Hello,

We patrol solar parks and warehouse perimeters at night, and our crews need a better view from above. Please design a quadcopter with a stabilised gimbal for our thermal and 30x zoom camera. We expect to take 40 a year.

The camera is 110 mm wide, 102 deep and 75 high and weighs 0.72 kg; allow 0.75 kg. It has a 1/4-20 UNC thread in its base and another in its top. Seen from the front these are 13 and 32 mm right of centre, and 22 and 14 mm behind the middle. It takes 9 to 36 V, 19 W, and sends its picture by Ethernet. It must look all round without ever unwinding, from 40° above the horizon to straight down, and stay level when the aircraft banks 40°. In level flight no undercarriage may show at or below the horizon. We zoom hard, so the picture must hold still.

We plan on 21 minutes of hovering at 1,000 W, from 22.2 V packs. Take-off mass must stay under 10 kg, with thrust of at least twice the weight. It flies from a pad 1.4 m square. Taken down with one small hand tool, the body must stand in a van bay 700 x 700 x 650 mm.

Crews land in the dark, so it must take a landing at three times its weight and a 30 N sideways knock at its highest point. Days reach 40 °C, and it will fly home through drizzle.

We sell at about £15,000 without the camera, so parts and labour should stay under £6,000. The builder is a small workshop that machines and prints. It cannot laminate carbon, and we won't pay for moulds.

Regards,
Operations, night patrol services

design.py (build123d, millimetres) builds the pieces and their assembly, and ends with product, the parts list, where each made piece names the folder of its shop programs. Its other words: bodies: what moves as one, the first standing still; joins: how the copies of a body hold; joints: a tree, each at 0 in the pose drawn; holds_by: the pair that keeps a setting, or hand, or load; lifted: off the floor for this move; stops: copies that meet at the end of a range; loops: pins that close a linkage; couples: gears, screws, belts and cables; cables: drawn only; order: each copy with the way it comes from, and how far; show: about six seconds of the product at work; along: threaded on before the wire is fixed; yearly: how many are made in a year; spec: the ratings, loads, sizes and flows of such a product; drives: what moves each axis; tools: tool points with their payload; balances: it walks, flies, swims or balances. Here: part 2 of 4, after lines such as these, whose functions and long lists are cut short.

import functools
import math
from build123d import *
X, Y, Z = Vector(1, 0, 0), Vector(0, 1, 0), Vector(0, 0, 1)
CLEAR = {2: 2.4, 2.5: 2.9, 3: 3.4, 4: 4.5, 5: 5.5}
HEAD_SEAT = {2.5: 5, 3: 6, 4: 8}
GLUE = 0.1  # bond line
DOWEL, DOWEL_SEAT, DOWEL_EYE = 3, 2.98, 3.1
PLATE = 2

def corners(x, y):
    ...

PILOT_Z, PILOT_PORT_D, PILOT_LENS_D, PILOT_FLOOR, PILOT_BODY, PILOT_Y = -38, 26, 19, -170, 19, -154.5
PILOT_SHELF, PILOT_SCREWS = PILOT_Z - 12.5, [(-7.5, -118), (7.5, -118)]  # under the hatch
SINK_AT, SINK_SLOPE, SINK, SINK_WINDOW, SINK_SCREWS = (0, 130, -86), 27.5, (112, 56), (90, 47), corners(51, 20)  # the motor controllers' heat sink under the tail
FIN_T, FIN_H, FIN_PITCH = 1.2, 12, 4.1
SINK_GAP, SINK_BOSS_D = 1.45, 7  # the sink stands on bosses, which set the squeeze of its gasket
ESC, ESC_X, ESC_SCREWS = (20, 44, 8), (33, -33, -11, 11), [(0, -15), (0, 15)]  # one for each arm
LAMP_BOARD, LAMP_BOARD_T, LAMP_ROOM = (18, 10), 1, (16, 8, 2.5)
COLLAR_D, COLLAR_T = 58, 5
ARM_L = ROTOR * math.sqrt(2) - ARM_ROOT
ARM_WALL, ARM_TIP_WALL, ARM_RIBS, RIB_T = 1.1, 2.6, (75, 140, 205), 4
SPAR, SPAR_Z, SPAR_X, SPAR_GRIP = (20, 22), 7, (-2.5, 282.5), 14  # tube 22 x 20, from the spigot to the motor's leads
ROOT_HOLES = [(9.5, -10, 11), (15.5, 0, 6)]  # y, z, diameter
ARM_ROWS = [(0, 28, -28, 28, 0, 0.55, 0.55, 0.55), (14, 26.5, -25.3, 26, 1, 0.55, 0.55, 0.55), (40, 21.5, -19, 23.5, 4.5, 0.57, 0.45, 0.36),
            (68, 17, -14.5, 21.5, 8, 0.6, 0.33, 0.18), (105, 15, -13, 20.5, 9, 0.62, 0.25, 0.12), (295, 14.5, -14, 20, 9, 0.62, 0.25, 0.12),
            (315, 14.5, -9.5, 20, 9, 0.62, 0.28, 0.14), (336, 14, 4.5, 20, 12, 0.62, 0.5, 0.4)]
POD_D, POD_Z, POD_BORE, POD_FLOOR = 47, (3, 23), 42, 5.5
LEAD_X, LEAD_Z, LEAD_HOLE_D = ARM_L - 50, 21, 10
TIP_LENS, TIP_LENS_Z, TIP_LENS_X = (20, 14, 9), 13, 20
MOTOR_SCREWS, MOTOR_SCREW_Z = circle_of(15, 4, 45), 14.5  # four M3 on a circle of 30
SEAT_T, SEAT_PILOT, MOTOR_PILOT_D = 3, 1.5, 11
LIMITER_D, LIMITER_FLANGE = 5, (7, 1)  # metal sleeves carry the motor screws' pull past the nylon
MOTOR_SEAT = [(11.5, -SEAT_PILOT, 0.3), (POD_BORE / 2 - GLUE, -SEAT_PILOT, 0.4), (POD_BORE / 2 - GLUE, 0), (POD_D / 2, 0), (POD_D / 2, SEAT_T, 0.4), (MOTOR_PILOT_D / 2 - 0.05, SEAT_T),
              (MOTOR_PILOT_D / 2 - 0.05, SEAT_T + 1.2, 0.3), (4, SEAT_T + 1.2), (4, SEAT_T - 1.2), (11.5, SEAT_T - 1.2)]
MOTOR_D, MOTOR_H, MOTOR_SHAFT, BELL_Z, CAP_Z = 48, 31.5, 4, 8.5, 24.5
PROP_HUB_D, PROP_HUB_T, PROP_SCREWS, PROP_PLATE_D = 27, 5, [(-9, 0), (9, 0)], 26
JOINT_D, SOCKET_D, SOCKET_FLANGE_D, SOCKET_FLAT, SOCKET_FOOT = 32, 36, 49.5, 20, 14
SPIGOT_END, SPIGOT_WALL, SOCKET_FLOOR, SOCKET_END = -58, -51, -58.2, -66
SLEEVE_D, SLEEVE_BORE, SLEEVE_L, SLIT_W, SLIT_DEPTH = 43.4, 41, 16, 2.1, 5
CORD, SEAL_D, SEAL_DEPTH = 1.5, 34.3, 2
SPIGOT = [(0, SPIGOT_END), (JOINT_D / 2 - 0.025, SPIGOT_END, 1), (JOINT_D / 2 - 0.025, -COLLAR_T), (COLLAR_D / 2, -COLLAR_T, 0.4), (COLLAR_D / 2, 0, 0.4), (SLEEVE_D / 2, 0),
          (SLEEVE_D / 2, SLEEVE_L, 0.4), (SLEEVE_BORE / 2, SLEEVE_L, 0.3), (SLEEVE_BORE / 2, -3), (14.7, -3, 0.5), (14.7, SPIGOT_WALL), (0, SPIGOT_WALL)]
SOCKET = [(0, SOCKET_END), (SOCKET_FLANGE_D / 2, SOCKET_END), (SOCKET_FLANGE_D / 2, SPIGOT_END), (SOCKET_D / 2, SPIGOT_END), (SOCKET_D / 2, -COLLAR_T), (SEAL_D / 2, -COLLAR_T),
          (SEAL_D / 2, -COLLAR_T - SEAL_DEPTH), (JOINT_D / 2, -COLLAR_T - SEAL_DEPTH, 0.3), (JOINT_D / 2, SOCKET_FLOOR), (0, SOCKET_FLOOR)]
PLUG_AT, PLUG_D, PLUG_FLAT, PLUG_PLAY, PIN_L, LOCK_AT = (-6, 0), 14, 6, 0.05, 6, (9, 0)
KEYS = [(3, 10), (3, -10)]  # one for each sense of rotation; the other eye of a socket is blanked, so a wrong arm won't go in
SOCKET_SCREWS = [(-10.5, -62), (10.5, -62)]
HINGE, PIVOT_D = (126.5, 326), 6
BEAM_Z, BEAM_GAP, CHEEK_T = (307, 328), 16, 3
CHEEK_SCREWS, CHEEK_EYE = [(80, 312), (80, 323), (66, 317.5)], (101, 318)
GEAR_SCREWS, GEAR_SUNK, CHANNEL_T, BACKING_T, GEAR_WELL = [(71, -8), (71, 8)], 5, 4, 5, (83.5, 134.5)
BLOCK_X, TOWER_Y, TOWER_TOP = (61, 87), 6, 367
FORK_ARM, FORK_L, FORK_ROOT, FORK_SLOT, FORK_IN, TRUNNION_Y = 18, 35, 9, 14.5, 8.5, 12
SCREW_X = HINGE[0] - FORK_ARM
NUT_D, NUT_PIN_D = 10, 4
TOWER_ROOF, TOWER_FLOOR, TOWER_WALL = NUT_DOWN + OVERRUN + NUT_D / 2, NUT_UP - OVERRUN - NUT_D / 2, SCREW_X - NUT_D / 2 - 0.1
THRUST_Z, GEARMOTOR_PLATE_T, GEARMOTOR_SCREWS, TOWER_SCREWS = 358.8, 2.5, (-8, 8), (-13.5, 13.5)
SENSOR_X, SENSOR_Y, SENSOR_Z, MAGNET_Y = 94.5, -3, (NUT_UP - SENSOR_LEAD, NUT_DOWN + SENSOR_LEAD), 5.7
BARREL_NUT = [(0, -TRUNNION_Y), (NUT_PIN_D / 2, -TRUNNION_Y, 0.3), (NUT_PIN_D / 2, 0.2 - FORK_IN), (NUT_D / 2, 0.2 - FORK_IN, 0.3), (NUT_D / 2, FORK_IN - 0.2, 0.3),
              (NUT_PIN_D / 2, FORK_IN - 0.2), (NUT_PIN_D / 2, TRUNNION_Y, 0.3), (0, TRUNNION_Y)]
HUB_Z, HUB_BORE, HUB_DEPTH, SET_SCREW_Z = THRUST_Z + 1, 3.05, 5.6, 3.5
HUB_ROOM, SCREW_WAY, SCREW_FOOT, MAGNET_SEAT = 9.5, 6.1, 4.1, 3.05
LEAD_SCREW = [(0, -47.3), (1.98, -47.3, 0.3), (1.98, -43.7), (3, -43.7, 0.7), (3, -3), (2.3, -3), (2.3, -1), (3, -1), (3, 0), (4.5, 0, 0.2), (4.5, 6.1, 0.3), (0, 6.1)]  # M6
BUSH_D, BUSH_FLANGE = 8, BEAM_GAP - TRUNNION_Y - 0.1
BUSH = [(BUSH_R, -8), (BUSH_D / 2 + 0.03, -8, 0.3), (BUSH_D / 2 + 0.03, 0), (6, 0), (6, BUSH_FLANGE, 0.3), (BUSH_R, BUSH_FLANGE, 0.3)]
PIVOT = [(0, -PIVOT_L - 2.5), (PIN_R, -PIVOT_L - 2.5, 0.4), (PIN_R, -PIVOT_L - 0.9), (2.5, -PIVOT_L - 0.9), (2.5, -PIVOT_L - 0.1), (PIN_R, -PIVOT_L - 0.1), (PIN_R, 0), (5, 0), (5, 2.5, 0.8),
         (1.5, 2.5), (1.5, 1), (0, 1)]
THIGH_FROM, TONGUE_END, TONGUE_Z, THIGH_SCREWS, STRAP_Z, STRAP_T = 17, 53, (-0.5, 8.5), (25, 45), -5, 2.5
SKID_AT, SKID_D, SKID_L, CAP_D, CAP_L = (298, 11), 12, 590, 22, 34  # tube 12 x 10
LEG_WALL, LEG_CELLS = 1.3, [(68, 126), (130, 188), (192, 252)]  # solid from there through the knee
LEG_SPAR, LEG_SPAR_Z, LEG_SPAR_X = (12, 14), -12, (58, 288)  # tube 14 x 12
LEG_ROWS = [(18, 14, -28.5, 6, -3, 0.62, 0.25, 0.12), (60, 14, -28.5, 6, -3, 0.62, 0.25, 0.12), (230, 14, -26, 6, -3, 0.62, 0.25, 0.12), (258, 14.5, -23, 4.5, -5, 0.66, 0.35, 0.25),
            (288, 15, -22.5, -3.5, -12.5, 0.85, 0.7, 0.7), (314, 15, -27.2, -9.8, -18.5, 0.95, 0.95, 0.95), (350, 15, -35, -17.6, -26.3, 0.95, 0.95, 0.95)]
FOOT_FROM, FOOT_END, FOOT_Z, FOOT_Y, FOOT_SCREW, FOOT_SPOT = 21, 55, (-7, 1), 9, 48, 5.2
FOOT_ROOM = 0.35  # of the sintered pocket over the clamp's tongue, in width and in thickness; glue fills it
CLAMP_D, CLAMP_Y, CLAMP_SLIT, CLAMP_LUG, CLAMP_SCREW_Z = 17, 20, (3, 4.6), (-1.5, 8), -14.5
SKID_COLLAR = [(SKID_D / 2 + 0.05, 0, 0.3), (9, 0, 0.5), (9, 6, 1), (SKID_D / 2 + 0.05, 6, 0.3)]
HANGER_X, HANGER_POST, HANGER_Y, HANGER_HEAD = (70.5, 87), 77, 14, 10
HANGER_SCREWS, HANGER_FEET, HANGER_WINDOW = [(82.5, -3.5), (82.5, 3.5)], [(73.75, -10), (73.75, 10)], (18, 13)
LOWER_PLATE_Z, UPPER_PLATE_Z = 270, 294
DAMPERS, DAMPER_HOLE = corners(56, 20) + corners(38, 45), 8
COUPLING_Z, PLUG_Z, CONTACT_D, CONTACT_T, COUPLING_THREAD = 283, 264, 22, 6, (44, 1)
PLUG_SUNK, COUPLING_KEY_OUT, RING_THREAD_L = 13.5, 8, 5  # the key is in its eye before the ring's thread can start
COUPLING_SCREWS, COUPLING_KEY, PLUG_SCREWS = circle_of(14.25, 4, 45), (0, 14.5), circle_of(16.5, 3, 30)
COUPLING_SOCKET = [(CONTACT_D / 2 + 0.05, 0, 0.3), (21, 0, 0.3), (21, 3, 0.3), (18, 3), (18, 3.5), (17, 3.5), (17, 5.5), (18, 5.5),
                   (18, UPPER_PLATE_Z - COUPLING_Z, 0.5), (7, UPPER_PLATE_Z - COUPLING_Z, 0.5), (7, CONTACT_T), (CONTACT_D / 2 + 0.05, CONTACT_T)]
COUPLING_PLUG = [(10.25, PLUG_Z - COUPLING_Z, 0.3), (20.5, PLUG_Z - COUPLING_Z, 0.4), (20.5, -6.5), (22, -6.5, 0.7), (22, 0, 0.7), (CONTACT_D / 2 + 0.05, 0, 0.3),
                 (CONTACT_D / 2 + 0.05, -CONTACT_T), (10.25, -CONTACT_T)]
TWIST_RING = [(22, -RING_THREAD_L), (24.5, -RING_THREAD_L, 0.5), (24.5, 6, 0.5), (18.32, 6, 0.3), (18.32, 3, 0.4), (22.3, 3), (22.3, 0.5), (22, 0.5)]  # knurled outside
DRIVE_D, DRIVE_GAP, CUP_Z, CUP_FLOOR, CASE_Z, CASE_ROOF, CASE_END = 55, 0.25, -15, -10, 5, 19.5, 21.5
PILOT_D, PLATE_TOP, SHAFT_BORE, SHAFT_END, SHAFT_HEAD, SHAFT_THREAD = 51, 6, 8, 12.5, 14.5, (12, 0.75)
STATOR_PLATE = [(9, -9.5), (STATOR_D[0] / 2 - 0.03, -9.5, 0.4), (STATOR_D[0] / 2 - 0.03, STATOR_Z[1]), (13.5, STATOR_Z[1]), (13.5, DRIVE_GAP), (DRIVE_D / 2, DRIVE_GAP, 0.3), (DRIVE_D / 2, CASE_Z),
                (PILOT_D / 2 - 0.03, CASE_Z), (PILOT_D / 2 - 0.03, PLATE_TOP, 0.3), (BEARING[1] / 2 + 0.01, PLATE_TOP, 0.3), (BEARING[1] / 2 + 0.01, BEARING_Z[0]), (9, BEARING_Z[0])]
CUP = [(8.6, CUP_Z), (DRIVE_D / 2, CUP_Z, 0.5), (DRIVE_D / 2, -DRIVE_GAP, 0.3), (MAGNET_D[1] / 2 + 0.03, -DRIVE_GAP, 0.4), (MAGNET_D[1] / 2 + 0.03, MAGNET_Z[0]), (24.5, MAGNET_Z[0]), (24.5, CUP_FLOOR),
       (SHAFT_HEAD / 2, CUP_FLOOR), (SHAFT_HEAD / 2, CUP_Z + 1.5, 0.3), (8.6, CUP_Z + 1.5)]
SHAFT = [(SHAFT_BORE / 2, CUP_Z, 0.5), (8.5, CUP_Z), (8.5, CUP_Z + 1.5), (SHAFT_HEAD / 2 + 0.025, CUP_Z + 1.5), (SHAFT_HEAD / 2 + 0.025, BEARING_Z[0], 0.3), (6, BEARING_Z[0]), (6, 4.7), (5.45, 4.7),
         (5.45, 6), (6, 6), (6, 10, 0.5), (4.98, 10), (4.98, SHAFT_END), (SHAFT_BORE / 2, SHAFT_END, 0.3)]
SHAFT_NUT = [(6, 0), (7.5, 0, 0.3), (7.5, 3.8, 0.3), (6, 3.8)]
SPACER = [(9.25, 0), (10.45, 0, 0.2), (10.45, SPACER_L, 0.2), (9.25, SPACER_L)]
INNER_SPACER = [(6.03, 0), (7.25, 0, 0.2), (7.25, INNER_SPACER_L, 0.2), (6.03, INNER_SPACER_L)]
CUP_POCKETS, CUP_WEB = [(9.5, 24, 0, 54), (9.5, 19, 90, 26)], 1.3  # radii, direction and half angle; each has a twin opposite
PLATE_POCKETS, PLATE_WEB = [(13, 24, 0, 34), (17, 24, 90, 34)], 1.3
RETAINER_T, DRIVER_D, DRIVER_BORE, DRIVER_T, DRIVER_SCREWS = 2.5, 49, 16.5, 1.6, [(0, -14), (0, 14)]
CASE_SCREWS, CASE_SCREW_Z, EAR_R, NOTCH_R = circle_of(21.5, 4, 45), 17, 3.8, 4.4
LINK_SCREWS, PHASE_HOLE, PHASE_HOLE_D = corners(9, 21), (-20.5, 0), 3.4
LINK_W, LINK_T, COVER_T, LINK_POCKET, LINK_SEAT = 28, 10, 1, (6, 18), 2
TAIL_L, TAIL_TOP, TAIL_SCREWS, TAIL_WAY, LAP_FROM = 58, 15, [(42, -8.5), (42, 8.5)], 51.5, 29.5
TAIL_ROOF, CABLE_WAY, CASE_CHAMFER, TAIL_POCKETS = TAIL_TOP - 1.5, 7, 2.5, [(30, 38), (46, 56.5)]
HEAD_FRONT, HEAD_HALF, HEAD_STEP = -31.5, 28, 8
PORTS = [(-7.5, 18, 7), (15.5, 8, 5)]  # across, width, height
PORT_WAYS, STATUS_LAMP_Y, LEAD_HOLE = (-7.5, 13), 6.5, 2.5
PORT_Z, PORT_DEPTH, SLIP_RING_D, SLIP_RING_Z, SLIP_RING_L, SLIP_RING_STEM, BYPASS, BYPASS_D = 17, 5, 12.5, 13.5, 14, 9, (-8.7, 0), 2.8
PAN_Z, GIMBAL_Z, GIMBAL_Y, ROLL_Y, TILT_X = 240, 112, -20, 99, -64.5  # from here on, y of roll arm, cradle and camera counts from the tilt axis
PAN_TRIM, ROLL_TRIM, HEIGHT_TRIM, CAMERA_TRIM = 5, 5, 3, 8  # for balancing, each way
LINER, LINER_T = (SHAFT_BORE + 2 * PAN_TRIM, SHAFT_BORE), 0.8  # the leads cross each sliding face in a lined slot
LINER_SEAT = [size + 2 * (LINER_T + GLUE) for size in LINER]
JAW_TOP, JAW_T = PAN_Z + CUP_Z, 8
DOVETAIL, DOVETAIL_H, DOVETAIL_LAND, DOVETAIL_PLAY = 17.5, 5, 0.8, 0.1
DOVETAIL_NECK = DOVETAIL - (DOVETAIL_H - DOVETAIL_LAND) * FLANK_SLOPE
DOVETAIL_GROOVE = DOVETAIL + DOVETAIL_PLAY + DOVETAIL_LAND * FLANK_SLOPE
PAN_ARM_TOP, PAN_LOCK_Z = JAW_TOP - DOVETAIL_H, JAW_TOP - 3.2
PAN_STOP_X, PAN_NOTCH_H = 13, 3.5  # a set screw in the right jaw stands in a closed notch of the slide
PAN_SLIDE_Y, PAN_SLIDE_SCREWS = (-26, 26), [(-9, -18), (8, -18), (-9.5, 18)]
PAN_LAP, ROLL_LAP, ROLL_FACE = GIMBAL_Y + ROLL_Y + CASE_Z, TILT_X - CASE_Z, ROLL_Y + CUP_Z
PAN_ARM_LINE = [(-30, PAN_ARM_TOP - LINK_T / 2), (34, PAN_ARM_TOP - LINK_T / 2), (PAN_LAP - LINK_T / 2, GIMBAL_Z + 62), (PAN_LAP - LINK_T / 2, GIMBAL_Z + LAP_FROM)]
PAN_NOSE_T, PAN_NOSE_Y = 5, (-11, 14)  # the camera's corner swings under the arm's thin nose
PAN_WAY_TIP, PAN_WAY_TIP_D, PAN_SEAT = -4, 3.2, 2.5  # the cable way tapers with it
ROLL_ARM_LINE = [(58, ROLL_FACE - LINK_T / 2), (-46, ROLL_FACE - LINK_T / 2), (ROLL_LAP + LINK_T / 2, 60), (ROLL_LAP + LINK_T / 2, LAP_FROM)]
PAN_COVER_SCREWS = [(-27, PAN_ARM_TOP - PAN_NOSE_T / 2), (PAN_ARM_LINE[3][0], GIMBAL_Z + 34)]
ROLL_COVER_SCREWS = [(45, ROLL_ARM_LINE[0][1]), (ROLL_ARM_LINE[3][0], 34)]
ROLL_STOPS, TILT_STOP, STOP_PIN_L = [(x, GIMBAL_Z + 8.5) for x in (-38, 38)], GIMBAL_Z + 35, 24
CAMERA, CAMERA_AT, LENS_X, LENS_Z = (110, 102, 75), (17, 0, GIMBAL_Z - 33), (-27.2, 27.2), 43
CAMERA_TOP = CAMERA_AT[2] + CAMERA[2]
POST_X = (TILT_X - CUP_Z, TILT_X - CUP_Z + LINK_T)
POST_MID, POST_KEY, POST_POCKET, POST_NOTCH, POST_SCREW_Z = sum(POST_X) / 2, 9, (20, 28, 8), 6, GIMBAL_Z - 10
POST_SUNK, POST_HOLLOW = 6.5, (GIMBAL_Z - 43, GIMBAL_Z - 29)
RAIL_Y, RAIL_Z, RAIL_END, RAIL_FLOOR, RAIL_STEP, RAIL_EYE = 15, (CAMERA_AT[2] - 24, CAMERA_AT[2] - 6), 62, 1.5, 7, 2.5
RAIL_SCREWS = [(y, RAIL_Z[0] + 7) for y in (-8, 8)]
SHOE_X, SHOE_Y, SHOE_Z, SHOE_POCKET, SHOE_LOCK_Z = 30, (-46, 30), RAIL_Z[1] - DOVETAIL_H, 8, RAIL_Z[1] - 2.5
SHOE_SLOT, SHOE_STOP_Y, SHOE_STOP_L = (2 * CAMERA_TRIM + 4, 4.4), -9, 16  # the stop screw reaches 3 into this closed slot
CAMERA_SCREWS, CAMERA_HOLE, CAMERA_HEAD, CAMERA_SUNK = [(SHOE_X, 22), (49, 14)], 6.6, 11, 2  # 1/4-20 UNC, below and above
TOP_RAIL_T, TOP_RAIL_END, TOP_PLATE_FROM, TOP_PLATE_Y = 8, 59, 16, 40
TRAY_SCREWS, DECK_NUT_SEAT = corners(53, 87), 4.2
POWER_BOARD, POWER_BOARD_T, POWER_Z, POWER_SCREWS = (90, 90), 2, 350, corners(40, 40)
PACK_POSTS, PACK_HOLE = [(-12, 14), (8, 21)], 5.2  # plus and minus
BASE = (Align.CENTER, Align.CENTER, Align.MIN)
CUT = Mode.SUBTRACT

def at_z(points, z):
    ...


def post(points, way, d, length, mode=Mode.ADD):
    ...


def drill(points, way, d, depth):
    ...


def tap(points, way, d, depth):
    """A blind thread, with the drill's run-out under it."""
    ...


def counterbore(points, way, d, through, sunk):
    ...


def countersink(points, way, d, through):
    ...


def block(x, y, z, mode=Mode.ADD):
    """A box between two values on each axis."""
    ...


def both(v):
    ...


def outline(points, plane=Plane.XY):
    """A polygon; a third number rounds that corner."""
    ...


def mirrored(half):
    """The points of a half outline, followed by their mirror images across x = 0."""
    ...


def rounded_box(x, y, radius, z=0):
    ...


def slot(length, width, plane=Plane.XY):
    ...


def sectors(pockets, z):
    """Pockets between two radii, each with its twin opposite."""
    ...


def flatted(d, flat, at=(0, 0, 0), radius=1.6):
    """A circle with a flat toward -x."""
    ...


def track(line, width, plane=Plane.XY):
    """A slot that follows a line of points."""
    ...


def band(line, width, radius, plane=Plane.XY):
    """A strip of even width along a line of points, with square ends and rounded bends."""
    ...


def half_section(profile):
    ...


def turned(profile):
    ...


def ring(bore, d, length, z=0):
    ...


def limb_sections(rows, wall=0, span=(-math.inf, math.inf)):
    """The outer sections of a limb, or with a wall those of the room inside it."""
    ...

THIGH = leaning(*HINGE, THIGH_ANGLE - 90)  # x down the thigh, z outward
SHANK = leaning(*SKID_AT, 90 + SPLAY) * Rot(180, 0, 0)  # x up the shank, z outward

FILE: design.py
def make_pilot_bracket():
    half = PILOT_BODY / 2 + 0.1
    with BuildPart() as bracket:
        extrude(rounded_box(both(half + 2.5), (PILOT_Y - 7, PILOT_SCREWS[0][1] + 4.5), 1.5, PILOT_SHELF), 2.5, dir=Z)
        for side in (1, -1):
            extrude(outline([(PILOT_Y - 5, PILOT_SHELF + 1), (PILOT_SCREWS[0][1] - 4, PILOT_SHELF + 1), (PILOT_Y + 5, PILOT_Z + 5, 4), (PILOT_Y - 5, PILOT_Z + 5, 4)], Plane.YZ.offset(side * half)), 2.5, dir=X * side)
        drill([(-20, PILOT_Y, PILOT_Z)], X, CLEAR[2], 40)
        drill(at_z(PILOT_SCREWS, PILOT_SHELF), Z, 3.2, 2.5)
    return bracket.part


def make_power_board():
    with BuildPart() as board:
        extrude(rounded_box(both(POWER_BOARD[0] / 2), both(POWER_BOARD[1] / 2), 3), POWER_BOARD_T, dir=Z)
        drill(at_z(POWER_SCREWS, 0), Z, 3.2, POWER_BOARD_T)
        drill(at_z(PACK_POSTS, 0), Z, PACK_HOLE, POWER_BOARD_T)  # plated, for 8 AWG wire
    return board.part


def heat_sink_section():
    """A base with four fins under each motor controller, and room between them for its screws."""
    half, fins = SINK[0] / 2, sorted(x + side * (3.3 + k * FIN_PITCH + FIN_T / 2) for x in ESC_X for side in (1, -1) for k in range(2))
    comb = [p for x in fins for p in ((x - FIN_T / 2, -PLATE), (x - FIN_T / 2, -PLATE - FIN_H), (x + FIN_T / 2, -PLATE - FIN_H), (x + FIN_T / 2, -PLATE))]
    return [(-half, 0), (-half, -PLATE), *comb, (half, -PLATE), (half, 0)]


def make_heat_spreader():
    with BuildPart() as sink:
        extrude(outline(heat_sink_section(), Plane.XZ), SINK[1] / 2, both=True)
        drill([(x, y, 0) for x in ESC_X for _, y in ESC_SCREWS], -Z, CLEAR[2.5], PLATE)
        drill(at_z(SINK_SCREWS, 0), -Z, CLEAR[3], PLATE)
    return sink.part


def make_sink_gasket():
    with BuildPart() as gasket:
        extrude(rounded_box(both(SINK[0] / 2), both(SINK[1] / 2), 3) - rounded_box(both(SINK_WINDOW[0] / 2), both(SINK_WINDOW[1] / 2), 3), PLATE, dir=Z)
        drill(at_z(SINK_SCREWS, 0), Z, SINK_BOSS_D + 0.4, PLATE)
    return gasket.part


# ================================================================ arms
def make_arm():
    tip = Plane.YZ.shift_origin((0, 0, TIP_LENS_Z)).offset(ARM_L + TIP_LENS_X)
    pillars = [(ARM_L + x, y) for x, y in MOTOR_SCREWS]
    (start, end), wall = SPAR_X, SLEEVE_L + 0.3
    with BuildPart() as cells:
        loft(limb_sections(ARM_ROWS, ARM_WALL, (0, end)))
        for x in ((wall, wall + 2.5), *[(x, x + RIB_T) for x in ARM_RIBS], (end - SPAR_GRIP, end)):  # ribs that the spar is bonded in
            block(x, both(COLLAR_D), both(COLLAR_D), CUT)
    with BuildPart() as room:
        loft(limb_sections(ARM_ROWS, ARM_TIP_WALL, (end - 16, 322)))
        block((0, end), both(COLLAR_D), both(COLLAR_D), CUT)
        post([(ARM_L, 0, POD_FLOOR)], Z, POD_BORE, 20)
        drill(at_z(pillars, POD_Z[0]), Z, 10, POD_Z[1] - POD_Z[0] - SEAT_PILOT)
        block((ARM_L + TIP_LENS_X - 3.5, ARM_L + 30), both(20), (0, POD_Z[1] - SEAT_PILOT - 0.5), CUT)
    with BuildPart() as arm:
        post([(ARM_L, 0, POD_Z[0])], Z, POD_D, POD_Z[1] - POD_Z[0])
        fillet(arm.edges().sort_by(Axis.Z)[0], 4)
        loft(limb_sections(ARM_ROWS))
        post([(LEAD_X, 0, LEAD_Z)], -Z, LEAD_HOLE_D + 4, 5)
        add([cells.part, room.part], mode=CUT)
        post([(start, 0, 0)], X, SLEEVE_BORE - 2 * GLUE, wall + 1 - start)  # bonded in the spigot's sleeve
        block((SLEEVE_L - SLIT_DEPTH + 0.5, wall + 1), both(SLEEVE_D / 2 + 0.5), both(SLIT_W / 2 - GLUE))  # keys in its slits, which set the motor upright
        drill([(start, 0, SPAR_Z)], X, SPAR[1] + 2 * GLUE, end - start)
        for y, z, d in ROOT_HOLES:
            drill([(start, side * y, z) for side in (1, -1)], X, d, wall + 3 - start)
        drill([(LEAD_X, 0, LEAD_Z)], -Z, LEAD_HOLE_D, 6)
        drill([(ARM_L, 0, TIP_LENS_Z - 2)], -X, 8, POD_D / 2 + 2)  # way for the lamp's lead
        drill(at_z(pillars, 0), Z, LIMITER_D + 0.2, POD_Z[1])
        drill(at_z(pillars, 0), Z, LIMITER_FLANGE[0] + 0.4, MOTOR_SCREW_Z + LIMITER_FLANGE[1])
        extrude(slot(TIP_LENS[0] + 2 * GLUE, TIP_LENS[1] + 2 * GLUE, tip), 6, mode=CUT)
        extrude(slot(LAMP_BOARD[0] + 0.3, LAMP_BOARD[1] + 0.3, tip), -LAMP_BOARD_T, mode=CUT)
        extrude(slot(13, 8, tip), -4, mode=CUT)
    return arm.part


def plug_seat(z):
    return flatted(PLUG_D + 2 * PLUG_PLAY, PLUG_FLAT + PLUG_PLAY, (*PLUG_AT, z))


def make_spigot():
    with BuildPart() as spigot:
        revolve(half_section(SPIGOT), Axis.Z)
        extrude(plug_seat(SPIGOT_END), SPIGOT_WALL - SPIGOT_END, dir=Z, mode=CUT)
        for at, d in ((LOCK_AT, 5), *[(key, DOWEL_SEAT) for key in KEYS]):
            drill([(*at, SPIGOT_END)], Z, d, SPIGOT_WALL - SPIGOT_END)
        block(both(SLIT_W / 2), both(SLEEVE_D), (SLEEVE_L - SLIT_DEPTH, SLEEVE_L), CUT)  # takes the arm's keys
    return spigot.part


def socket_foot():
    """The socket's inner end: round, on a flat foot that stands on the deck."""
    with BuildSketch(Plane.XY.offset(SOCKET_END)) as foot:
        Circle(SOCKET_D / 2 + 0.3)
        add(outline([(0, -SOCKET_FOOT), (0, SOCKET_FOOT), (-SOCKET_FLAT, SOCKET_FOOT, 1), (-SOCKET_FLAT, -SOCKET_FOOT, 1)]))
        fillet([v for v in foot.vertices() if abs(abs(v.Y) - SOCKET_FOOT) < 0.01 and v.X > 2 - SOCKET_FLAT], 6)
    return foot.sketch


def make_socket():
    with BuildPart() as socket:
        revolve(half_section(SOCKET), Axis.Z)
        extrude(socket_foot(), -SOCKET_END, dir=Z, mode=Mode.INTERSECT)
        extrude(plug_seat(SOCKET_END), SOCKET_FLOOR - SOCKET_END, dir=Z, mode=CUT)
        for at, d in ((LOCK_AT, CLEAR[5]), *[(key, DOWEL_EYE) for key in KEYS]):
            drill([(*at, SOCKET_END)], Z, d, SOCKET_FLOOR - SOCKET_END)
        tap([(-SOCKET_FLAT, y, z) for y, z in SOCKET_SCREWS], X, 3, 9)
    return socket.part


def make_motor_seat():
    with BuildPart() as seat:
        revolve(half_section(MOTOR_SEAT), Axis.Z)
        drill(at_z(MOTOR_SCREWS, SEAT_T), -Z, CLEAR[3], SEAT_T + SEAT_PILOT)
    return seat.part


def make_propeller_plate():
    with BuildPart() as plate:
        Cylinder(PROP_PLATE_D / 2, PLATE, align=BASE)
        drill([(0, 0, 0)], Z, MOTOR_SHAFT + 0.2, PLATE)
        drill(at_z(PROP_SCREWS, 0), Z, CLEAR[3], PLATE)
    return plate.part


# ================================================================ landing gear
def make_cheek():
    low, high = BEAM_Z
    with BuildPart() as cheek:
        extrude(outline(mirrored([(95, low, 60), (133.5, 319, 7), (133.5, 341.5, 2), (126, 341.5, 3), (100, high, 10)])), CHEEK_T, dir=Z)
        for side in (1, -1):
            drill([(side * HINGE[0], HINGE[1], 0)], Z, PIVOT_D, CHEEK_T)
            drill([(side * x, z, 0) for x, z in CHEEK_SCREWS], Z, CLEAR[3], CHEEK_T)
            drill([(side * CHEEK_EYE[0], CHEEK_EYE[1], 0)], Z, 4, CHEEK_T)
        for x in both(30):
            extrude(slot(54, 11, Plane((x, (low + high) / 2, 0))), CHEEK_T, mode=CUT)
    return cheek.part


def make_drive_block():
    (inner, outer), (low, high) = BLOCK_X, BEAM_Z
    with BuildPart() as frame:
        block(BLOCK_X, both(BEAM_GAP), BEAM_Z)
        extrude(outline([(outer - 5, low), (outer + 2, low), (113.5, 312.2), (113.5, TOWER_FLOOR), (TOWER_WALL, TOWER_FLOOR, 3.2), (TOWER_WALL, TOWER_ROOF, 3.2), (126, TOWER_ROOF, 2), (126, TOWER_TOP),
                         (outer + 3, TOWER_TOP), (outer, TOWER_TOP - 8), (outer, high, 3.2), (outer - 5, high)], Plane.XZ), TOWER_Y, both=True)
        for z in [SENSOR_Z[0] + k * (SENSOR_Z[1] - SENSOR_Z[0]) / 3 for k in range(4)]:  # the outer two take the limit switches
            extrude(slot(12, 6.2, Plane.XZ.shift_origin((SENSOR_X, 0, z))), TOWER_Y, both=True, mode=CUT)
        drill([(SCREW_X, 0, TOWER_TOP)], -Z, HUB_ROOM, TOWER_TOP - THRUST_Z)
        drill([(SCREW_X, 0, TOWER_TOP)], -Z, SCREW_WAY, TOWER_TOP - TOWER_ROOF + 1)
        drill([(SCREW_X, 0, TOWER_FLOOR + 1)], -Z, SCREW_FOOT, 10)
        tap([(SCREW_X + x, 0, TOWER_TOP) for x in TOWER_SCREWS], -Z, 3, 6.5)
        counterbore(at_z(GEAR_SCREWS, low), Z, 4, high - low, GEAR_SUNK)
        tap(at_z(HANGER_SCREWS, low), Z, 3, 7)
        for side in (1, -1):
            tap([(x, side * BEAM_GAP, z) for x, z in CHEEK_SCREWS], Y * -side, 3, 7.8)
    return frame.part


def make_trunnion():
    inner, outer = TONGUE_Z
    with BuildPart() as trunnion:
        extrude(outline([(TONGUE_END, inner, 1), (TONGUE_END, outer, 1), (THIGH_FROM - 2, outer, 3.2), (6, 14.5, 3), (-4, 14.5, 10), (-FORK_L, 6.5, 2), (-FORK_L, -6.5, 2), (-12, -10.5, 10),
                         (11, -10.5, 4), (13.5, inner, 3.2)], Plane.XZ), TRUNNION_Y, both=True)
        block((-FORK_L, -FORK_ROOT), both(FORK_IN), both(20), CUT)  # fork
        extrude(slot(2 * (FORK_L - FORK_SLOT), NUT_PIN_D + 0.1, Plane.XZ.shift_origin((-FORK_L, 0, 0))), TRUNNION_Y, both=True, mode=CUT)
        drill([(0, -TRUNNION_Y, 0)], Y, BUSH_D, 2 * TRUNNION_Y)
        drill([(x, 0, inner) for x in THIGH_SCREWS], Z, 4, outer - inner)
    return trunnion.part


def make_leg():
    thigh = SHANK.inverse() * THIGH
    with BuildPart() as pad:
        block((THIGH_FROM - 2, TONGUE_END + 1), both(8), (STRAP_Z, STRAP_Z + 3))
    with BuildPart() as top:  # square end, pocket for the trunnion, bolt holes
        block((0, THIGH_FROM), both(30), both(30))
        block((0, TONGUE_END + 1), both(TRUNNION_Y + 0.15), (TONGUE_Z[0], TONGUE_Z[1] + 0.2))
        post([(x, 0, 0) for x in THIGH_SCREWS], -Z, CLEAR[4], 10)
    with BuildPart() as cells:
        loft(limb_sections(LEG_ROWS, LEG_WALL, (LEG_CELLS[0][0] - 16, LEG_CELLS[-1][1] + 16)))
        ends = [0, *[x for cell in LEG_CELLS for x in cell], LEG_ROWS[-1][0]]
        for x in zip(ends[::2], ends[1::2]):  # foot, ribs and knee, which the spar is bonded in
            block(x, both(40), both(40), CUT)
    with BuildPart() as leg:
        loft(limb_sections(LEG_ROWS))
        add(thigh * pad.part)
        add(cells.part, mode=CUT)
        drill([(0, 0, LEG_SPAR_Z)], X, LEG_SPAR[1] + 2 * GLUE, LEG_SPAR_X[1])
        add(thigh * top.part, mode=CUT)
        extrude(outline([(0, 10), (FOOT_FROM, 10), (FOOT_FROM, -9), (FOOT_FROM + 24, -33), (0, -33)], Plane.XZ), 20, both=True, mode=CUT)
        block((0, FOOT_END + 1), both(FOOT_Y + FOOT_ROOM / 2), (FOOT_Z[0] - FOOT_ROOM, FOOT_Z[1]), CUT)
        drill([(FOOT_SCREW, 0, 0)], Z, CLEAR[3], 10)
        drill([(FOOT_SCREW, 0, FOOT_SPOT)], Z, HEAD_SEAT[3] + 0.4, 5)
    return leg.part


def make_leg_strap():
    with BuildPart() as strap:
        extrude(rounded_box((THIGH_FROM + 1, TONGUE_END - 1), both(7), 3), STRAP_T, dir=Z)
        drill([(x, 0, 0) for x in THIGH_SCREWS], Z, CLEAR[4], STRAP_T)
    return strap.part


def make_skid_clamp():
    (inner, outer), (low, high) = FOOT_Z, CLAMP_LUG
    with BuildPart() as clamp:
        with BuildSketch(Plane.XZ):
            add(outline([(FOOT_END, inner, 1), (FOOT_END, outer, 1), (FOOT_FROM - 1, outer, 3.2), (12, 5, 6), (0, 5), (low, 0), (low, CLAMP_SCREW_Z - 4.5, 1), (high, CLAMP_SCREW_Z - 4.5, 1), (high, inner, 2.6)]))
            Circle(CLAMP_D / 2)
            fillet([v for v in vertices() if abs(math.hypot(v.X, v.Y) - CLAMP_D / 2) < 0.01], 2.6)
        extrude(amount=FOOT_Y, both=True)
        post([(0, -CLAMP_Y, 0)], Y, CLAMP_D, 2 * CLAMP_Y)
        drill([(0, -CLAMP_Y, 0)], Y, SKID_D, 2 * CLAMP_Y)
        block(CLAMP_SLIT, both(CLAMP_Y), (-25, 0), CUT)
        drill([(high, 0, CLAMP_SCREW_Z)], -X, CLEAR[4], high - CLAMP_SLIT[0])
        drill([(low, 0, CLAMP_SCREW_Z)], X, 4, CLAMP_SLIT[1] - low)
        drill([(FOOT_SCREW, 0, outer)], -Z, 3, outer - inner)
    return clamp.part


def make_barrel_nut():
    with BuildPart() as nut:
        revolve(half_section(BARREL_NUT), Axis.Z)
        drill([(0, -NUT_D, 0)], Y, 6, 2 * NUT_D)
        drill([(-NUT_D / 2, 0, MAGNET_Y)], X, MAGNET_SEAT, 2.4)
    return nut.part


def make_lead_screw():
    with BuildPart() as screw:
        revolve(half_section(LEAD_SCREW), Axis.Z)
        drill([(0, 0, LEAD_SCREW[-1][1])], -Z, HUB_BORE, HUB_DEPTH)
        drill([(0, 0, SET_SCREW_Z)], X, 2.5, 5)
    return screw.part


def make_gearmotor_plate():
    with BuildPart() as plate:
        extrude(outline([(17.5, 4, 2), (4, 12, 4), (-4, 12, 4), (-17.5, 4, 2), (-17.5, -4, 2), (-4, -12, 4), (4, -12, 4), (17.5, -4, 2)]), GEARMOTOR_PLATE_T, dir=Z)
        drill([(0, 0, 0)], Z, 6.2, GEARMOTOR_PLATE_T)
        drill([(0, y, 0) for y in GEARMOTOR_SCREWS], Z, CLEAR[2], GEARMOTOR_PLATE_T)
        drill([(x, 0, 0) for x in TOWER_SCREWS], Z, CLEAR[3], GEARMOTOR_PLATE_T)
    return plate.part


def make_backing_plate():
    with BuildPart() as plate:
        extrude(track(GEAR_SCREWS, 15), BACKING_T, dir=Z)
        drill(at_z(GEAR_SCREWS, 0), Z, 4, BACKING_T)
    return plate.part


def make_bush():
    return turned(BUSH)


def make_pivot():
    return turned(PIVOT)


def make_skid_collar():
    return turned(SKID_COLLAR)


# ================================================================ damped mount
def make_hanger():
    (inner, outer), top, foot = HANGER_X, BEAM_Z[0], LOWER_PLATE_Z + PLATE
    with BuildPart() as hanger:
        extrude(outline([(inner, foot), (HANGER_POST, foot), (HANGER_POST, top - HANGER_HEAD, 2), (outer, top - HANGER_HEAD), (outer, top), (inner, top)], Plane.XZ), HANGER_Y, both=True)
        extrude(slot(*HANGER_WINDOW, Plane((inner, 0, (foot + top - HANGER_HEAD) / 2 + 1), x_dir=Z, z_dir=X)), HANGER_POST - inner, mode=CUT)
        drill(at_z(HANGER_SCREWS, top), -Z, CLEAR[3], HANGER_HEAD)
        tap(at_z(HANGER_FEET, foot), Z, 3, 7)
    return hanger.part


def damper_plate_outline(side):
    quarter = side + [(41, 59, 9), (22, 42, 12)]
    return outline(mirrored([(p[0], -p[1], *p[2:]) for p in quarter[::-1]] + quarter))


def make_upper_plate():
    with BuildPart() as plate:
        extrude(damper_plate_outline([(56, 5, 5), (68, 20, 9)]), PLATE, dir=Z)
        drill([(0, 0, 0)], Z, 14, PLATE)
        drill(at_z(DAMPERS, 0), Z, DAMPER_HOLE, PLATE)
        drill(at_z(COUPLING_SCREWS, 0), Z, CLEAR[3], PLATE)
        drill([(x, 0, 0) for x in both(36)], Z, 20, PLATE)
    return plate.part


def make_lower_plate():
    with BuildPart() as plate:
        extrude(damper_plate_outline([(HANGER_POST + 1.5, HANGER_Y + 1, 3), (69, HANGER_Y + 3, 5)]), PLATE, dir=Z)
        drill([(0, 0, 0)], Z, 60, PLATE)
        drill(at_z(DAMPERS, 0), Z, DAMPER_HOLE, PLATE)
        drill(at_z(corners(*HANGER_FEET[1]), 0), Z, CLEAR[3], PLATE)
    return plate.part


def make_coupling_socket():
    with BuildPart() as socket:
        revolve(half_section(COUPLING_SOCKET), Axis.Z)
        tap(at_z(COUPLING_SCREWS, UPPER_PLATE_Z - COUPLING_Z), -Z, 3, 7)
        drill([(*COUPLING_KEY, 0)], Z, DOWEL_EYE, UPPER_PLATE_Z - COUPLING_Z)
    return socket.part


def make_coupling_plug():
    with BuildPart() as plug:
        revolve(half_section(COUPLING_PLUG), Axis.Z)
        counterbore(at_z(PLUG_SCREWS, 0), -Z, 3, COUPLING_Z - PLUG_Z, PLUG_SUNK)
        drill([(*COUPLING_KEY, 0)], -Z, DOWEL_SEAT, COUPLING_Z - PLUG_Z)
    return plug.part


def make_twist_ring():
    return turned(TWIST_RING)


# ================================================================ gimbal
def make_stator_plate():
    with BuildPart() as plate:
        revolve(half_section(STATOR_PLATE), Axis.Z)
        extrude(sectors(PLATE_POCKETS, DRIVE_GAP + PLATE_WEB), PLATE_TOP, dir=Z, mode=CUT)
        for points, d in ((CASE_SCREWS, 2.5), ([PHASE_HOLE], PHASE_HOLE_D)):
            drill(at_z(points, PLATE_TOP), -Z, d, PLATE_TOP)
        drill(at_z(DRIVER_SCREWS, PLATE_TOP), -Z, 2, PLATE_TOP - DRIVE_GAP)
    return plate.part


def make_rotor_cup():
    with BuildPart() as cup:
        revolve(half_section(CUP), Axis.Z)
        extrude(sectors(CUP_POCKETS, CUP_Z + CUP_WEB), CUP_FLOOR - CUP_Z, dir=Z, mode=CUT)
        drill(at_z(LINK_SCREWS, CUP_Z), Z, 3, CUP_FLOOR - CUP_Z)
    return cup.part

def make_hollow_shaft():
    return turned(SHAFT)


def make_shaft_nut():
    return turned(SHAFT_NUT)


def make_bearing_spacer():
    return turned(SPACER)


def make_inner_spacer():
    return turned(INNER_SPACER)


def make_cable_liner():
    with BuildPart() as liner:
        extrude(slot(*[size + 2 * LINER_T for size in LINER]) - slot(*LINER), LINK_SEAT, dir=Z)
    return liner.part


def make_retainer():
    with BuildPart() as retainer:
        Cylinder(17.4, RETAINER_T, align=BASE)
        drill([(0, 0, 0)], Z, 18.5, RETAINER_T)
        drill(at_z(DRIVER_SCREWS, 0), Z, CLEAR[2], RETAINER_T)
    return retainer.part


def make_driver_board():
    with BuildPart() as board:
        Cylinder(DRIVER_D / 2, DRIVER_T, align=BASE)
        drill([(0, 0, 0)], Z, DRIVER_BORE, DRIVER_T)
        drill(at_z(DRIVER_SCREWS, 0), Z, 2.2, DRIVER_T)
        for at in CASE_SCREWS:
            extrude(track([at, (1.3 * at[0], 1.3 * at[1])], 2 * NOTCH_R), DRIVER_T, dir=Z, mode=CUT)
        fillet([e for e in board.edges().filter_by(Axis.Z) if math.hypot(e.center().X, e.center().Y) > DRIVER_D / 2 - 0.01 and abs(e.center().Y) > 1], 2.5)
    return board.part


def hollow_case(end):
    """The pilot, the board's room between four ears, and the screw holes of a drive's case."""
    with BuildSketch(Plane.XY.offset(CASE_Z)) as room:
        Circle(PILOT_D / 2)
        for at in CASE_SCREWS:
            add(track([at, (1.3 * at[0], 1.3 * at[1])], 2 * EAR_R), mode=CUT)
        fillet([v for v in room.vertices() if math.hypot(v.X, v.Y) > PILOT_D / 2 - 0.01 and min(abs(v.X), abs(v.Y)) > 1], 2.6)
    extrude(room.sketch, CASE_ROOF - CASE_Z, dir=Z, mode=CUT)
    drill([(0, 0, CASE_Z)], Z, PILOT_D, PLATE_TOP - CASE_Z + 0.1)
    counterbore(at_z(CASE_SCREWS, end), -Z, 2.5, end - CASE_Z, end - CASE_SCREW_Z)


def tail_pockets():
    return [rounded_box(x, (side * (CABLE_WAY / 2 + 1.3), side * (LINK_W / 2 - 1.5)), 2.6, CASE_Z) for x in TAIL_POCKETS for side in (1, -1)]


def make_drive_case():
    with BuildPart() as case:
        post([(0, 0, CASE_Z)], Z, DRIVE_D, CASE_END - CASE_Z)
        chamfer(case.edges().sort_by(Axis.Z)[-1], CASE_CHAMFER)
        with BuildSketch(Plane.XY.offset(CASE_Z)):
            add(outline([(0, -LINK_W / 2), (TAIL_L, -LINK_W / 2, 3), (TAIL_L, LINK_W / 2, 3), (0, LINK_W / 2)]))
            Circle(DRIVE_D / 2)
            fillet([v for v in vertices() if abs(math.hypot(v.X, v.Y) - DRIVE_D / 2) < 0.01], 5.5)
        extrude(amount=TAIL_TOP - CASE_Z)
        hollow_case(CASE_END)
        extrude(track([(20, 0), (TAIL_WAY, 0)], CABLE_WAY, Plane.XY.offset(CASE_Z)), TAIL_ROOF - CASE_Z, dir=Z, mode=CUT)  # cable way
        for pocket in tail_pockets():
            extrude(pocket, TAIL_ROOF - CASE_Z, dir=Z, mode=CUT)
        drill(at_z(TAIL_SCREWS, CASE_Z), Z, 3, TAIL_TOP - CASE_Z)
    return case.part


def make_connector_block():
    end = PLUG_Z - PAN_Z
    with BuildPart() as head:
        post([(0, 0, CASE_Z)], Z, DRIVE_D, HEAD_STEP - CASE_Z)
        extrude(rounded_box((HEAD_FRONT, HEAD_HALF), both(HEAD_HALF), 8, HEAD_STEP), end - HEAD_STEP, dir=Z)
        hollow_case(end)
        drill([(0, 0, end)], -Z, SLIP_RING_D + GLUE, end - CASE_ROOF)
        drill(at_z(PLUG_SCREWS, end), -Z, 3, end - CASE_ROOF)
        drill([(*BYPASS, end)], -Z, BYPASS_D, end - CASE_ROOF)
        for y, width, height in PORTS:
            extrude(outline([(y + u, PORT_Z + v, 1.6) for u, v in ((width / 2, height / 2), (-width / 2, height / 2), (-width / 2, -height / 2), (width / 2, -height / 2))], Plane.YZ.offset(HEAD_FRONT)),
                    PORT_DEPTH, dir=X, mode=CUT)
        drill([(HEAD_FRONT, y, PORT_Z) for y in (*PORT_WAYS, STATUS_LAMP_Y)], X, LEAD_HOLE, 11.5)
    return head.part


def dovetail(z, way, grow=0):
    """Half of a dovetail's section, from its wide face at z."""
    return [(DOVETAIL + grow, z), (DOVETAIL + grow, z + way * DOVETAIL_LAND), (DOVETAIL_NECK + grow, z + way * DOVETAIL_H)]


def make_pan_jaw():
    with BuildPart() as jaw:
        post([(0, 0, JAW_TOP)], -Z, DRIVE_D, JAW_T)
        extrude(outline([(-40, JAW_TOP), (DOVETAIL_GROOVE, JAW_TOP), (DOVETAIL_NECK + DOVETAIL_PLAY, PAN_ARM_TOP), (DOVETAIL_NECK + DOVETAIL_PLAY, JAW_TOP - JAW_T), (-40, JAW_TOP - JAW_T)], Plane.XZ), 40, both=True, mode=CUT)
        block(both(40), both(19.5), (JAW_TOP - JAW_T, JAW_TOP), Mode.INTERSECT)
        counterbore([(x, y, JAW_TOP - JAW_T) for y, x in LINK_SCREWS if x > 0], Z, 3, JAW_T, 3.2)
        drill([(0, 0, PAN_LOCK_Z)], X, 3, DRIVE_D)
    return jaw.part


def pan_notch():
    return rounded_box((PAN_STOP_X - 1.6, DOVETAIL + 4), both(PAN_TRIM + 1.5), 1.6, PAN_ARM_TOP)


def make_pan_slide():
    with BuildPart() as slide:
        extrude(outline(mirrored(dovetail(JAW_TOP, -1)), Plane.XZ.offset(-PAN_SLIDE_Y[0])), PAN_SLIDE_Y[1] - PAN_SLIDE_Y[0], dir=Y)
        extrude(slot(*LINER_SEAT, Plane((0, 0, JAW_TOP), x_dir=Y, z_dir=-Z)), DOVETAIL_H, mode=CUT)
        extrude(pan_notch(), PAN_NOTCH_H, dir=Z, mode=CUT)
        countersink(at_z(PAN_SLIDE_SCREWS, JAW_TOP), -Z, 3, DOVETAIL_H)
    return slide.part


def pan_arm_outline(plane=Plane.XY):
    front, nose, under = PAN_ARM_LINE[0][0], PAN_ARM_TOP - PAN_NOSE_T, PAN_ARM_TOP - LINK_T
    return band(PAN_ARM_LINE, LINK_T, 10, plane) - outline([(front, under), (front, nose), (PAN_NOSE_Y[0], nose, 10), (PAN_NOSE_Y[1], under)], plane)


def pan_way_taper(plane):
    middle, spread = PAN_ARM_LINE[0][1], (LINK_POCKET[0] - PAN_WAY_TIP_D) / 2
    return track([(PAN_NOSE_Y[1], middle + spread), (PAN_WAY_TIP, middle + spread), (PAN_NOSE_Y[1], middle - spread)], PAN_WAY_TIP_D, plane)


def pan_liner_seat():
    return slot(*LINER_SEAT, Plane((0, 0, PAN_ARM_TOP), x_dir=Y, z_dir=-Z))


def make_pan_arm():
    side = LINK_W / 2 - COVER_T
    plane, (lap, _) = Plane.YZ.offset(side), PAN_ARM_LINE[3]
    with BuildPart() as arm:
        extrude(pan_arm_outline(plane), LINK_W - COVER_T, dir=-X)
        extrude(track([(PAN_NOSE_Y[1], PAN_ARM_LINE[0][1]), *PAN_ARM_LINE[1:3], (lap, GIMBAL_Z + TAIL_WAY - 3.5)], LINK_POCKET[0], plane), LINK_POCKET[1], dir=-X, mode=CUT)
        extrude(pan_way_taper(plane), LINK_POCKET[1], dir=-X, mode=CUT)
        extrude(pan_liner_seat(), PAN_SEAT, mode=CUT)
        drill([(0, PAN_LAP, GIMBAL_Z + TAIL_WAY)], -Y, SHAFT_BORE, LINK_T / 2)
        counterbore([(x, PAN_LAP - LINK_T, GIMBAL_Z + r) for r, x in TAIL_SCREWS], Y, 3, LINK_T, 3.2)
        tap(at_z(PAN_SLIDE_SCREWS, PAN_ARM_TOP), -Z, 3, 6)
        tap([(side, y, z) for y, z in PAN_COVER_SCREWS], -X, 2, 5)
    return arm.part


def trim_slots(places, way, along, trim, width):
    """Slots in which screws have so much travel each way."""
    return Sketch() + [slot(width + 2 * trim, width, Plane(at, x_dir=along, z_dir=way)) for at in places]


def roll_slots(width):
    return trim_slots([(x, ROLL_FACE - LINK_T, GIMBAL_Z + z) for z, x in LINK_SCREWS], Y, X, ROLL_TRIM, width)


def post_slots(width):
    return trim_slots([(POST_X[1], y, GIMBAL_Z + z) for y, z in LINK_SCREWS], -X, Z, HEIGHT_TRIM, width)


def make_roll_arm():
    low = GIMBAL_Z - LINK_W / 2 + COVER_T
    plane, (lap, _) = Plane.XY.offset(low), ROLL_ARM_LINE[3]
    with BuildPart() as arm:
        extrude(band(ROLL_ARM_LINE, LINK_T, 10, plane), LINK_W - COVER_T, dir=Z)
        extrude(track([(LINER[0] / 2, ROLL_ARM_LINE[0][1]), *ROLL_ARM_LINE[1:3], (lap, TAIL_WAY - 3.5)], LINK_POCKET[0], plane), LINK_POCKET[1], dir=Z, mode=CUT)
        extrude(slot(*LINER_SEAT, Plane((0, ROLL_FACE, GIMBAL_Z), x_dir=X, z_dir=-Y)), LINK_SEAT, mode=CUT)
        drill([(ROLL_LAP, TAIL_WAY, GIMBAL_Z)], X, SHAFT_BORE, LINK_T / 2)
        for width, depth in ((CLEAR[3], LINK_T), (HEAD_SEAT[3], LINK_T - LINK_SEAT)):
            extrude(roll_slots(width), depth, dir=Y, mode=CUT)
        counterbore([(ROLL_LAP + LINK_T, r, GIMBAL_Z + z) for r, z in TAIL_SCREWS], -X, 3, LINK_T, 3.2)
        drill([(x, ROLL_FACE, z) for x, z in ROLL_STOPS], -Y, DOWEL_SEAT, LINK_T)
        tap(at_z(ROLL_COVER_SCREWS, low), Z, 2, 5)
    return arm.part


def link_cover(shape, screws):
    with BuildPart() as cover:
        extrude(shape, COVER_T, dir=Z)
        drill(at_z(screws, 0), Z, CLEAR[2], COVER_T)
    return cover.part


def make_pan_arm_cover():
    return link_cover(pan_arm_outline(), PAN_COVER_SCREWS)


def make_roll_arm_cover():
    return link_cover(band(ROLL_ARM_LINE, LINK_T, 10), ROLL_COVER_SCREWS)


def make_cradle_post():
    (outer, inner), (wide, high, deep) = POST_X, POST_POCKET
    with BuildPart() as upright:
        block(POST_X, both(LINK_W / 2), (RAIL_Z[0], CAMERA_TOP))
        extrude(outline([(u, GIMBAL_Z + v, 3.2) for u, v in ((wide / 2, high / 2), (-wide / 2, high / 2), (-wide / 2, -high / 2), (wide / 2, -high / 2))], Plane.YZ.offset(inner)), deep, dir=-X, mode=CUT)
        block((inner - POST_NOTCH, inner), (0, LINK_W), [GIMBAL_Z + z for z in both(CABLE_WAY / 2)], CUT)  # the camera's cable leaves here
        extrude(outline([(u, v, 3.2) for u, v in zip((-12, 12, 12, -12), sorted(POST_HOLLOW * 2))], Plane.YZ.offset(inner)), deep, dir=-X, mode=CUT)
        extrude(slot(*LINER_SEAT, Plane((outer, 0, GIMBAL_Z), x_dir=Z, z_dir=X)), LINK_T, mode=CUT)
        for width, depth in ((CLEAR[3], LINK_T), (HEAD_SEAT[3], POST_SUNK)):
            extrude(post_slots(width), depth, dir=-X, mode=CUT)
        counterbore([(outer, y, z) for y, z in RAIL_SCREWS], X, 4, LINK_T, 4.2)
        drill([(outer, -POST_KEY, TILT_STOP)], X, DOWEL_SEAT, LINK_T)
        tap([(POST_MID, 0, CAMERA_TOP)], -Z, 4, 9.2)
        drill([(POST_MID, POST_KEY, CAMERA_TOP)], -Z, DOWEL_SEAT, 8)
        drill([(POST_MID, -LINK_W / 2, POST_SCREW_Z)], Y, 3, LINK_W / 2)
    return upright.part


def make_lower_rail():
    low, high = RAIL_Z
    with BuildPart() as rail:
        block((POST_X[1], RAIL_END), both(RAIL_Y), RAIL_Z)
        extrude(outline(mirrored([(DOVETAIL_GROOVE, SHOE_Z), (DOVETAIL_NECK + DOVETAIL_PLAY, high)]), Plane.XZ.shift_origin((SHOE_X, 0, 0))), RAIL_Y, both=True, mode=CUT)
        extrude(rounded_box((POST_X[1] + 14, SHOE_X - 21), both(RAIL_Y - 2), 3.5, high), high - low - RAIL_FLOOR, dir=-Z, mode=CUT)
        extrude(rounded_box((POST_X[1] + 2, POST_X[1] + 12), both(RAIL_Y - 2), 3.5, high), RAIL_STEP, dir=-Z, mode=CUT)
        extrude(rounded_box((SHOE_X - 18, SHOE_X - 5), both(RAIL_Y - 2), 3.5, low), SHOE_Z - low - 2, dir=Z, mode=CUT)
        tap([(POST_X[1], y, z) for y, z in RAIL_SCREWS], X, 4, 10.4)
        drill([(SHOE_X, SHOE_STOP_Y, low)], Z, 4, SHOE_Z - low)
        drill([(RAIL_END, 0, SHOE_LOCK_Z)], -X, 3, RAIL_END - SHOE_X)
        drill([(x, -RAIL_Y, low + 5) for x in (-20, 3)], Y, RAIL_EYE, RAIL_Y)
    return rail.part


def make_camera_shoe():
    top, (x, y) = CAMERA_AT[2], CAMERA_SCREWS[0]
    with BuildPart() as shoe:
        extrude(outline(mirrored(dovetail(SHOE_Z, 1) + [(DOVETAIL_NECK, top)]), Plane((SHOE_X, SHOE_Y[0], 0), x_dir=X, z_dir=-Y)), SHOE_Y[1] - SHOE_Y[0], dir=Y)
        drill([(x, y, SHOE_Z)], Z, CAMERA_HOLE, top - SHOE_Z)
        drill([(x, y, SHOE_Z)], Z, CAMERA_HEAD, 4.5)
        extrude(rounded_box((SHOE_X - 11, SHOE_X + 11), (SHOE_Y[0] + 8, y - 8), 3.5, top), SHOE_POCKET, dir=-Z, mode=CUT)
        extrude(slot(*SHOE_SLOT, Plane((SHOE_X, SHOE_STOP_Y, SHOE_Z), x_dir=Y, z_dir=Z)), top - SHOE_Z, dir=Z, mode=CUT)
    return shoe.part


def camera_slot(width):
    return trim_slots([(*CAMERA_SCREWS[1], CAMERA_TOP + TOP_RAIL_T)], -Z, Y, CAMERA_TRIM, width)


def make_upper_rail():
    top = CAMERA_TOP + TOP_RAIL_T
    with BuildPart() as rail:
        extrude(outline([(POST_X[0], -RAIL_Y, 2.5), (TOP_RAIL_END, -RAIL_Y, 2.5), (TOP_RAIL_END, TOP_PLATE_Y, 2.5), (TOP_PLATE_FROM, TOP_PLATE_Y, 2.5), (TOP_PLATE_FROM, RAIL_Y, 5.5), (POST_X[0], RAIL_Y, 2.5)],
                        Plane.XY.offset(CAMERA_TOP)), TOP_RAIL_T, dir=Z)
        extrude(outline([(POST_X[1] + 2, 2 - RAIL_Y, 3.5), (40, 2 - RAIL_Y, 3.5), (40, TOP_PLATE_Y - 2, 3.5), (TOP_PLATE_FROM + 2, TOP_PLATE_Y - 2, 3.5), (TOP_PLATE_FROM + 2, RAIL_Y - 2, 7.5),
                         (POST_X[1] + 2, RAIL_Y - 2, 3.5)], Plane.XY.offset(CAMERA_TOP)), TOP_RAIL_T - RAIL_FLOOR, dir=Z, mode=CUT)
        drill([(POST_MID, 0, top)], -Z, CLEAR[4], TOP_RAIL_T)
        drill([(POST_MID, POST_KEY, top)], -Z, DOWEL_EYE, TOP_RAIL_T)
        for width, depth in ((CAMERA_HOLE, TOP_RAIL_T), (CAMERA_HEAD, CAMERA_SUNK)):
            extrude(camera_slot(width), depth, dir=-Z, mode=CUT)
        drill([(u, -RAIL_Y, CAMERA_TOP + 3.5) for u in (-17, 2)], Y, RAIL_EYE, RAIL_Y)
    return rail.part


# ================================================================ bought: standard parts
def screw(profile, key, top, depth):
    with BuildPart() as piece:
        revolve(half_section(profile), Axis.Z)
        with BuildSketch(Plane.XY.offset(top)):
            RegularPolygon(key / 2, 6, major_radius=False)
        extrude(amount=-depth, mode=CUT)
    return piece.part


def shank(d, length):
    return [(0, -length), (d / 2, -length, 0.12 * d), (d / 2, 0)]


@functools.cache
def cap_screw(d, length):  # ISO 4762
    head, key = {2: (3.8, 1.5), 2.5: (4.5, 2), 3: (5.5, 2.5), 4: (7, 3)}[d]
    return screw(shank(d, length) + [(head / 2, 0), (head / 2, d, 0.1 * d), (0, d)], key, d, 0.55 * d)


@functools.cache
def button_screw(d, length):  # ISO 7380
    r, h = 0.95 * d, 0.55 * d
    return screw(shank(d, length) + [(r, 0), (r, 0.15 * h), (0.9 * r, 0.4 * h), (0.45 * r, h), (0, h)], 0.62 * d, h, 0.6 * h)


@functools.cache
def countersunk_screw(d, length):  # ISO 10642
    return screw(shank(d, length)[:2] + [(d / 2, -0.62 * d), (1.12 * d, 0), (0, 0)], 2, 0, 1.1)


@functools.cache
def tapping_screw(d, length):
    r, h = 0.95 * d, 0.83 * d
    return screw([(0, -length), (0.1 * d, -length), (d / 2, 0.8 * d - length), (d / 2, 0), (r, 0), (r, 0.58 * h), (0.65 * r, h), (0, h)], 0.6 * d, h, 0.5 * h)


def set_screw(d, length):  # ISO 4026
    return screw(shank(d, length) + [(0, 0)], {2.5: 1.3, 3: 1.5}[d], 0, 1.2)


def thumb_screw(d, length, head, height, neck=0):
    """A knurled head, on a neck if one is given."""
    with BuildPart() as piece:
        under = [(0.9 * d, 0), (0.9 * d, neck)] if neck else []
        revolve(half_section(shank(d, length) + under + [(head / 2, neck, 0.5), (head / 2, neck + height, 0.5), (0, neck + height)]), Axis.Z)
        with Locations((0, 0, neck)), PolarLocations(head / 2, 12):
            Box(0.7, 0.7, height, align=BASE, rotation=(0, 0, 45), mode=CUT)
    return piece.part


def make_camera_screw():  # 1/4-20 UNC x 1/2
    return screw(shank(6.35, 12.7) + [(5, 0), (5, 4, 0.5), (0, 4)], 4, 4, 2.5)


def hex_nut(d, flats, height):
    with BuildPart() as nut:
        with BuildSketch():
            RegularPolygon(flats / 2, 6, major_radius=False)
            Circle(d / 2, mode=CUT)
        extrude(amount=height)
    return nut.part


def make_deck_nut():  # a broaching nut M3, pressed into the deck from below
    return turned([(1.5, -1.5), (2.8, -1.5), (2.8, 0), (DECK_NUT_SEAT / 2 + 0.045, 0), (DECK_NUT_SEAT / 2 + 0.045, 1.5), (1.5, 1.5)])


def make_limiter():
    (flange, thick), length = LIMITER_FLANGE, POD_Z[1] - SEAT_PILOT - MOTOR_SCREW_Z
    return turned([(1.6, 0), (flange / 2, 0), (flange / 2, thick), (LIMITER_D / 2, thick), (LIMITER_D / 2, length, 0.2), (1.6, length)])


@functools.cache
def dowel(length):  # ISO 2338
    return turned([(0, 0), (DOWEL / 2, 0, 0.3), (DOWEL / 2, length, 0.3), (0, length)])


def make_e_clip():  # DIN 6799 5
    with BuildPart() as clip:
        add(ring(5, 11, 0.7))
        block((0, 6), both(2.05), (0, 0.7), CUT)
    return clip.part


def make_o_ring(bore):
    with BuildPart() as seal:
        Torus((bore + CORD) / 2, CORD / 2)
    return seal.part


def make_grommet(hole, bore):
    return turned([(bore / 2, -4), (hole / 2 + 0.1, -4, 0.4), (hole / 2 + 0.1, 0), (hole / 2 + 1.7, 0), (hole / 2 + 1.7, 1.4, 0.8), (bore / 2, 1.4)])


def make_damper():
    gap, neck = UPPER_PLATE_Z - LOWER_PLATE_Z - PLATE, DAMPER_HOLE / 2
    with BuildPart() as damper:
        with BuildSketch(Plane.XZ):
            with BuildLine():
                Polyline((4.2, 2.5), (6, 1.5), (6, 0), (neck, 0), (neck, -PLATE), (5.5, -PLATE), (4.5, -PLATE - 2.2), (2, -PLATE - 2.2), (2, gap + PLATE + 2.2), (4.5, gap + PLATE + 2.2), (5.5, gap + PLATE),
                         (neck, gap + PLATE), (neck, gap), (6, gap), (6, gap - 1.5), (4.2, gap - 2.5))
                ThreePointArc((4.2, gap - 2.5), (7, gap / 2), (4.2, 2.5))
            make_face()
        revolve(axis=Axis.Z)
    return damper.part


def make_skid_cap():
    r = CAP_D / 2
    return turned([(0, 0), (r, 0, 3), (r, 15, 0.8), (r - 1.2, 15), (r - 1.2, 17), (r, 17, 0.8), (r, CAP_L - 4, 0.8), (r - 1.2, CAP_L - 4), (r - 1.2, CAP_L, 1), (SKID_D / 2 - 0.1, CAP_L), (SKID_D / 2 - 0.1, 6), (0, 6)])


# ================================================================ bought: units
def make_motor_base():
    with BuildPart() as base:
        revolve(half_section([(5.5, 0), (POD_D / 2, 0, 0.4), (POD_D / 2, BELL_Z - 0.5), (21.5, BELL_Z - 0.5), (21.5, 5.5), (7.5, 5.5), (7.5, CAP_Z - 0.5), (5.5, CAP_Z - 0.5)]), Axis.Z)
        with Locations((0, 0, 4.2)), PolarLocations(23, 8):
            Box(8, 11, 4, mode=CUT)
        drill(at_z(MOTOR_SCREWS, 0), Z, 3, 5.5)
    return base.part
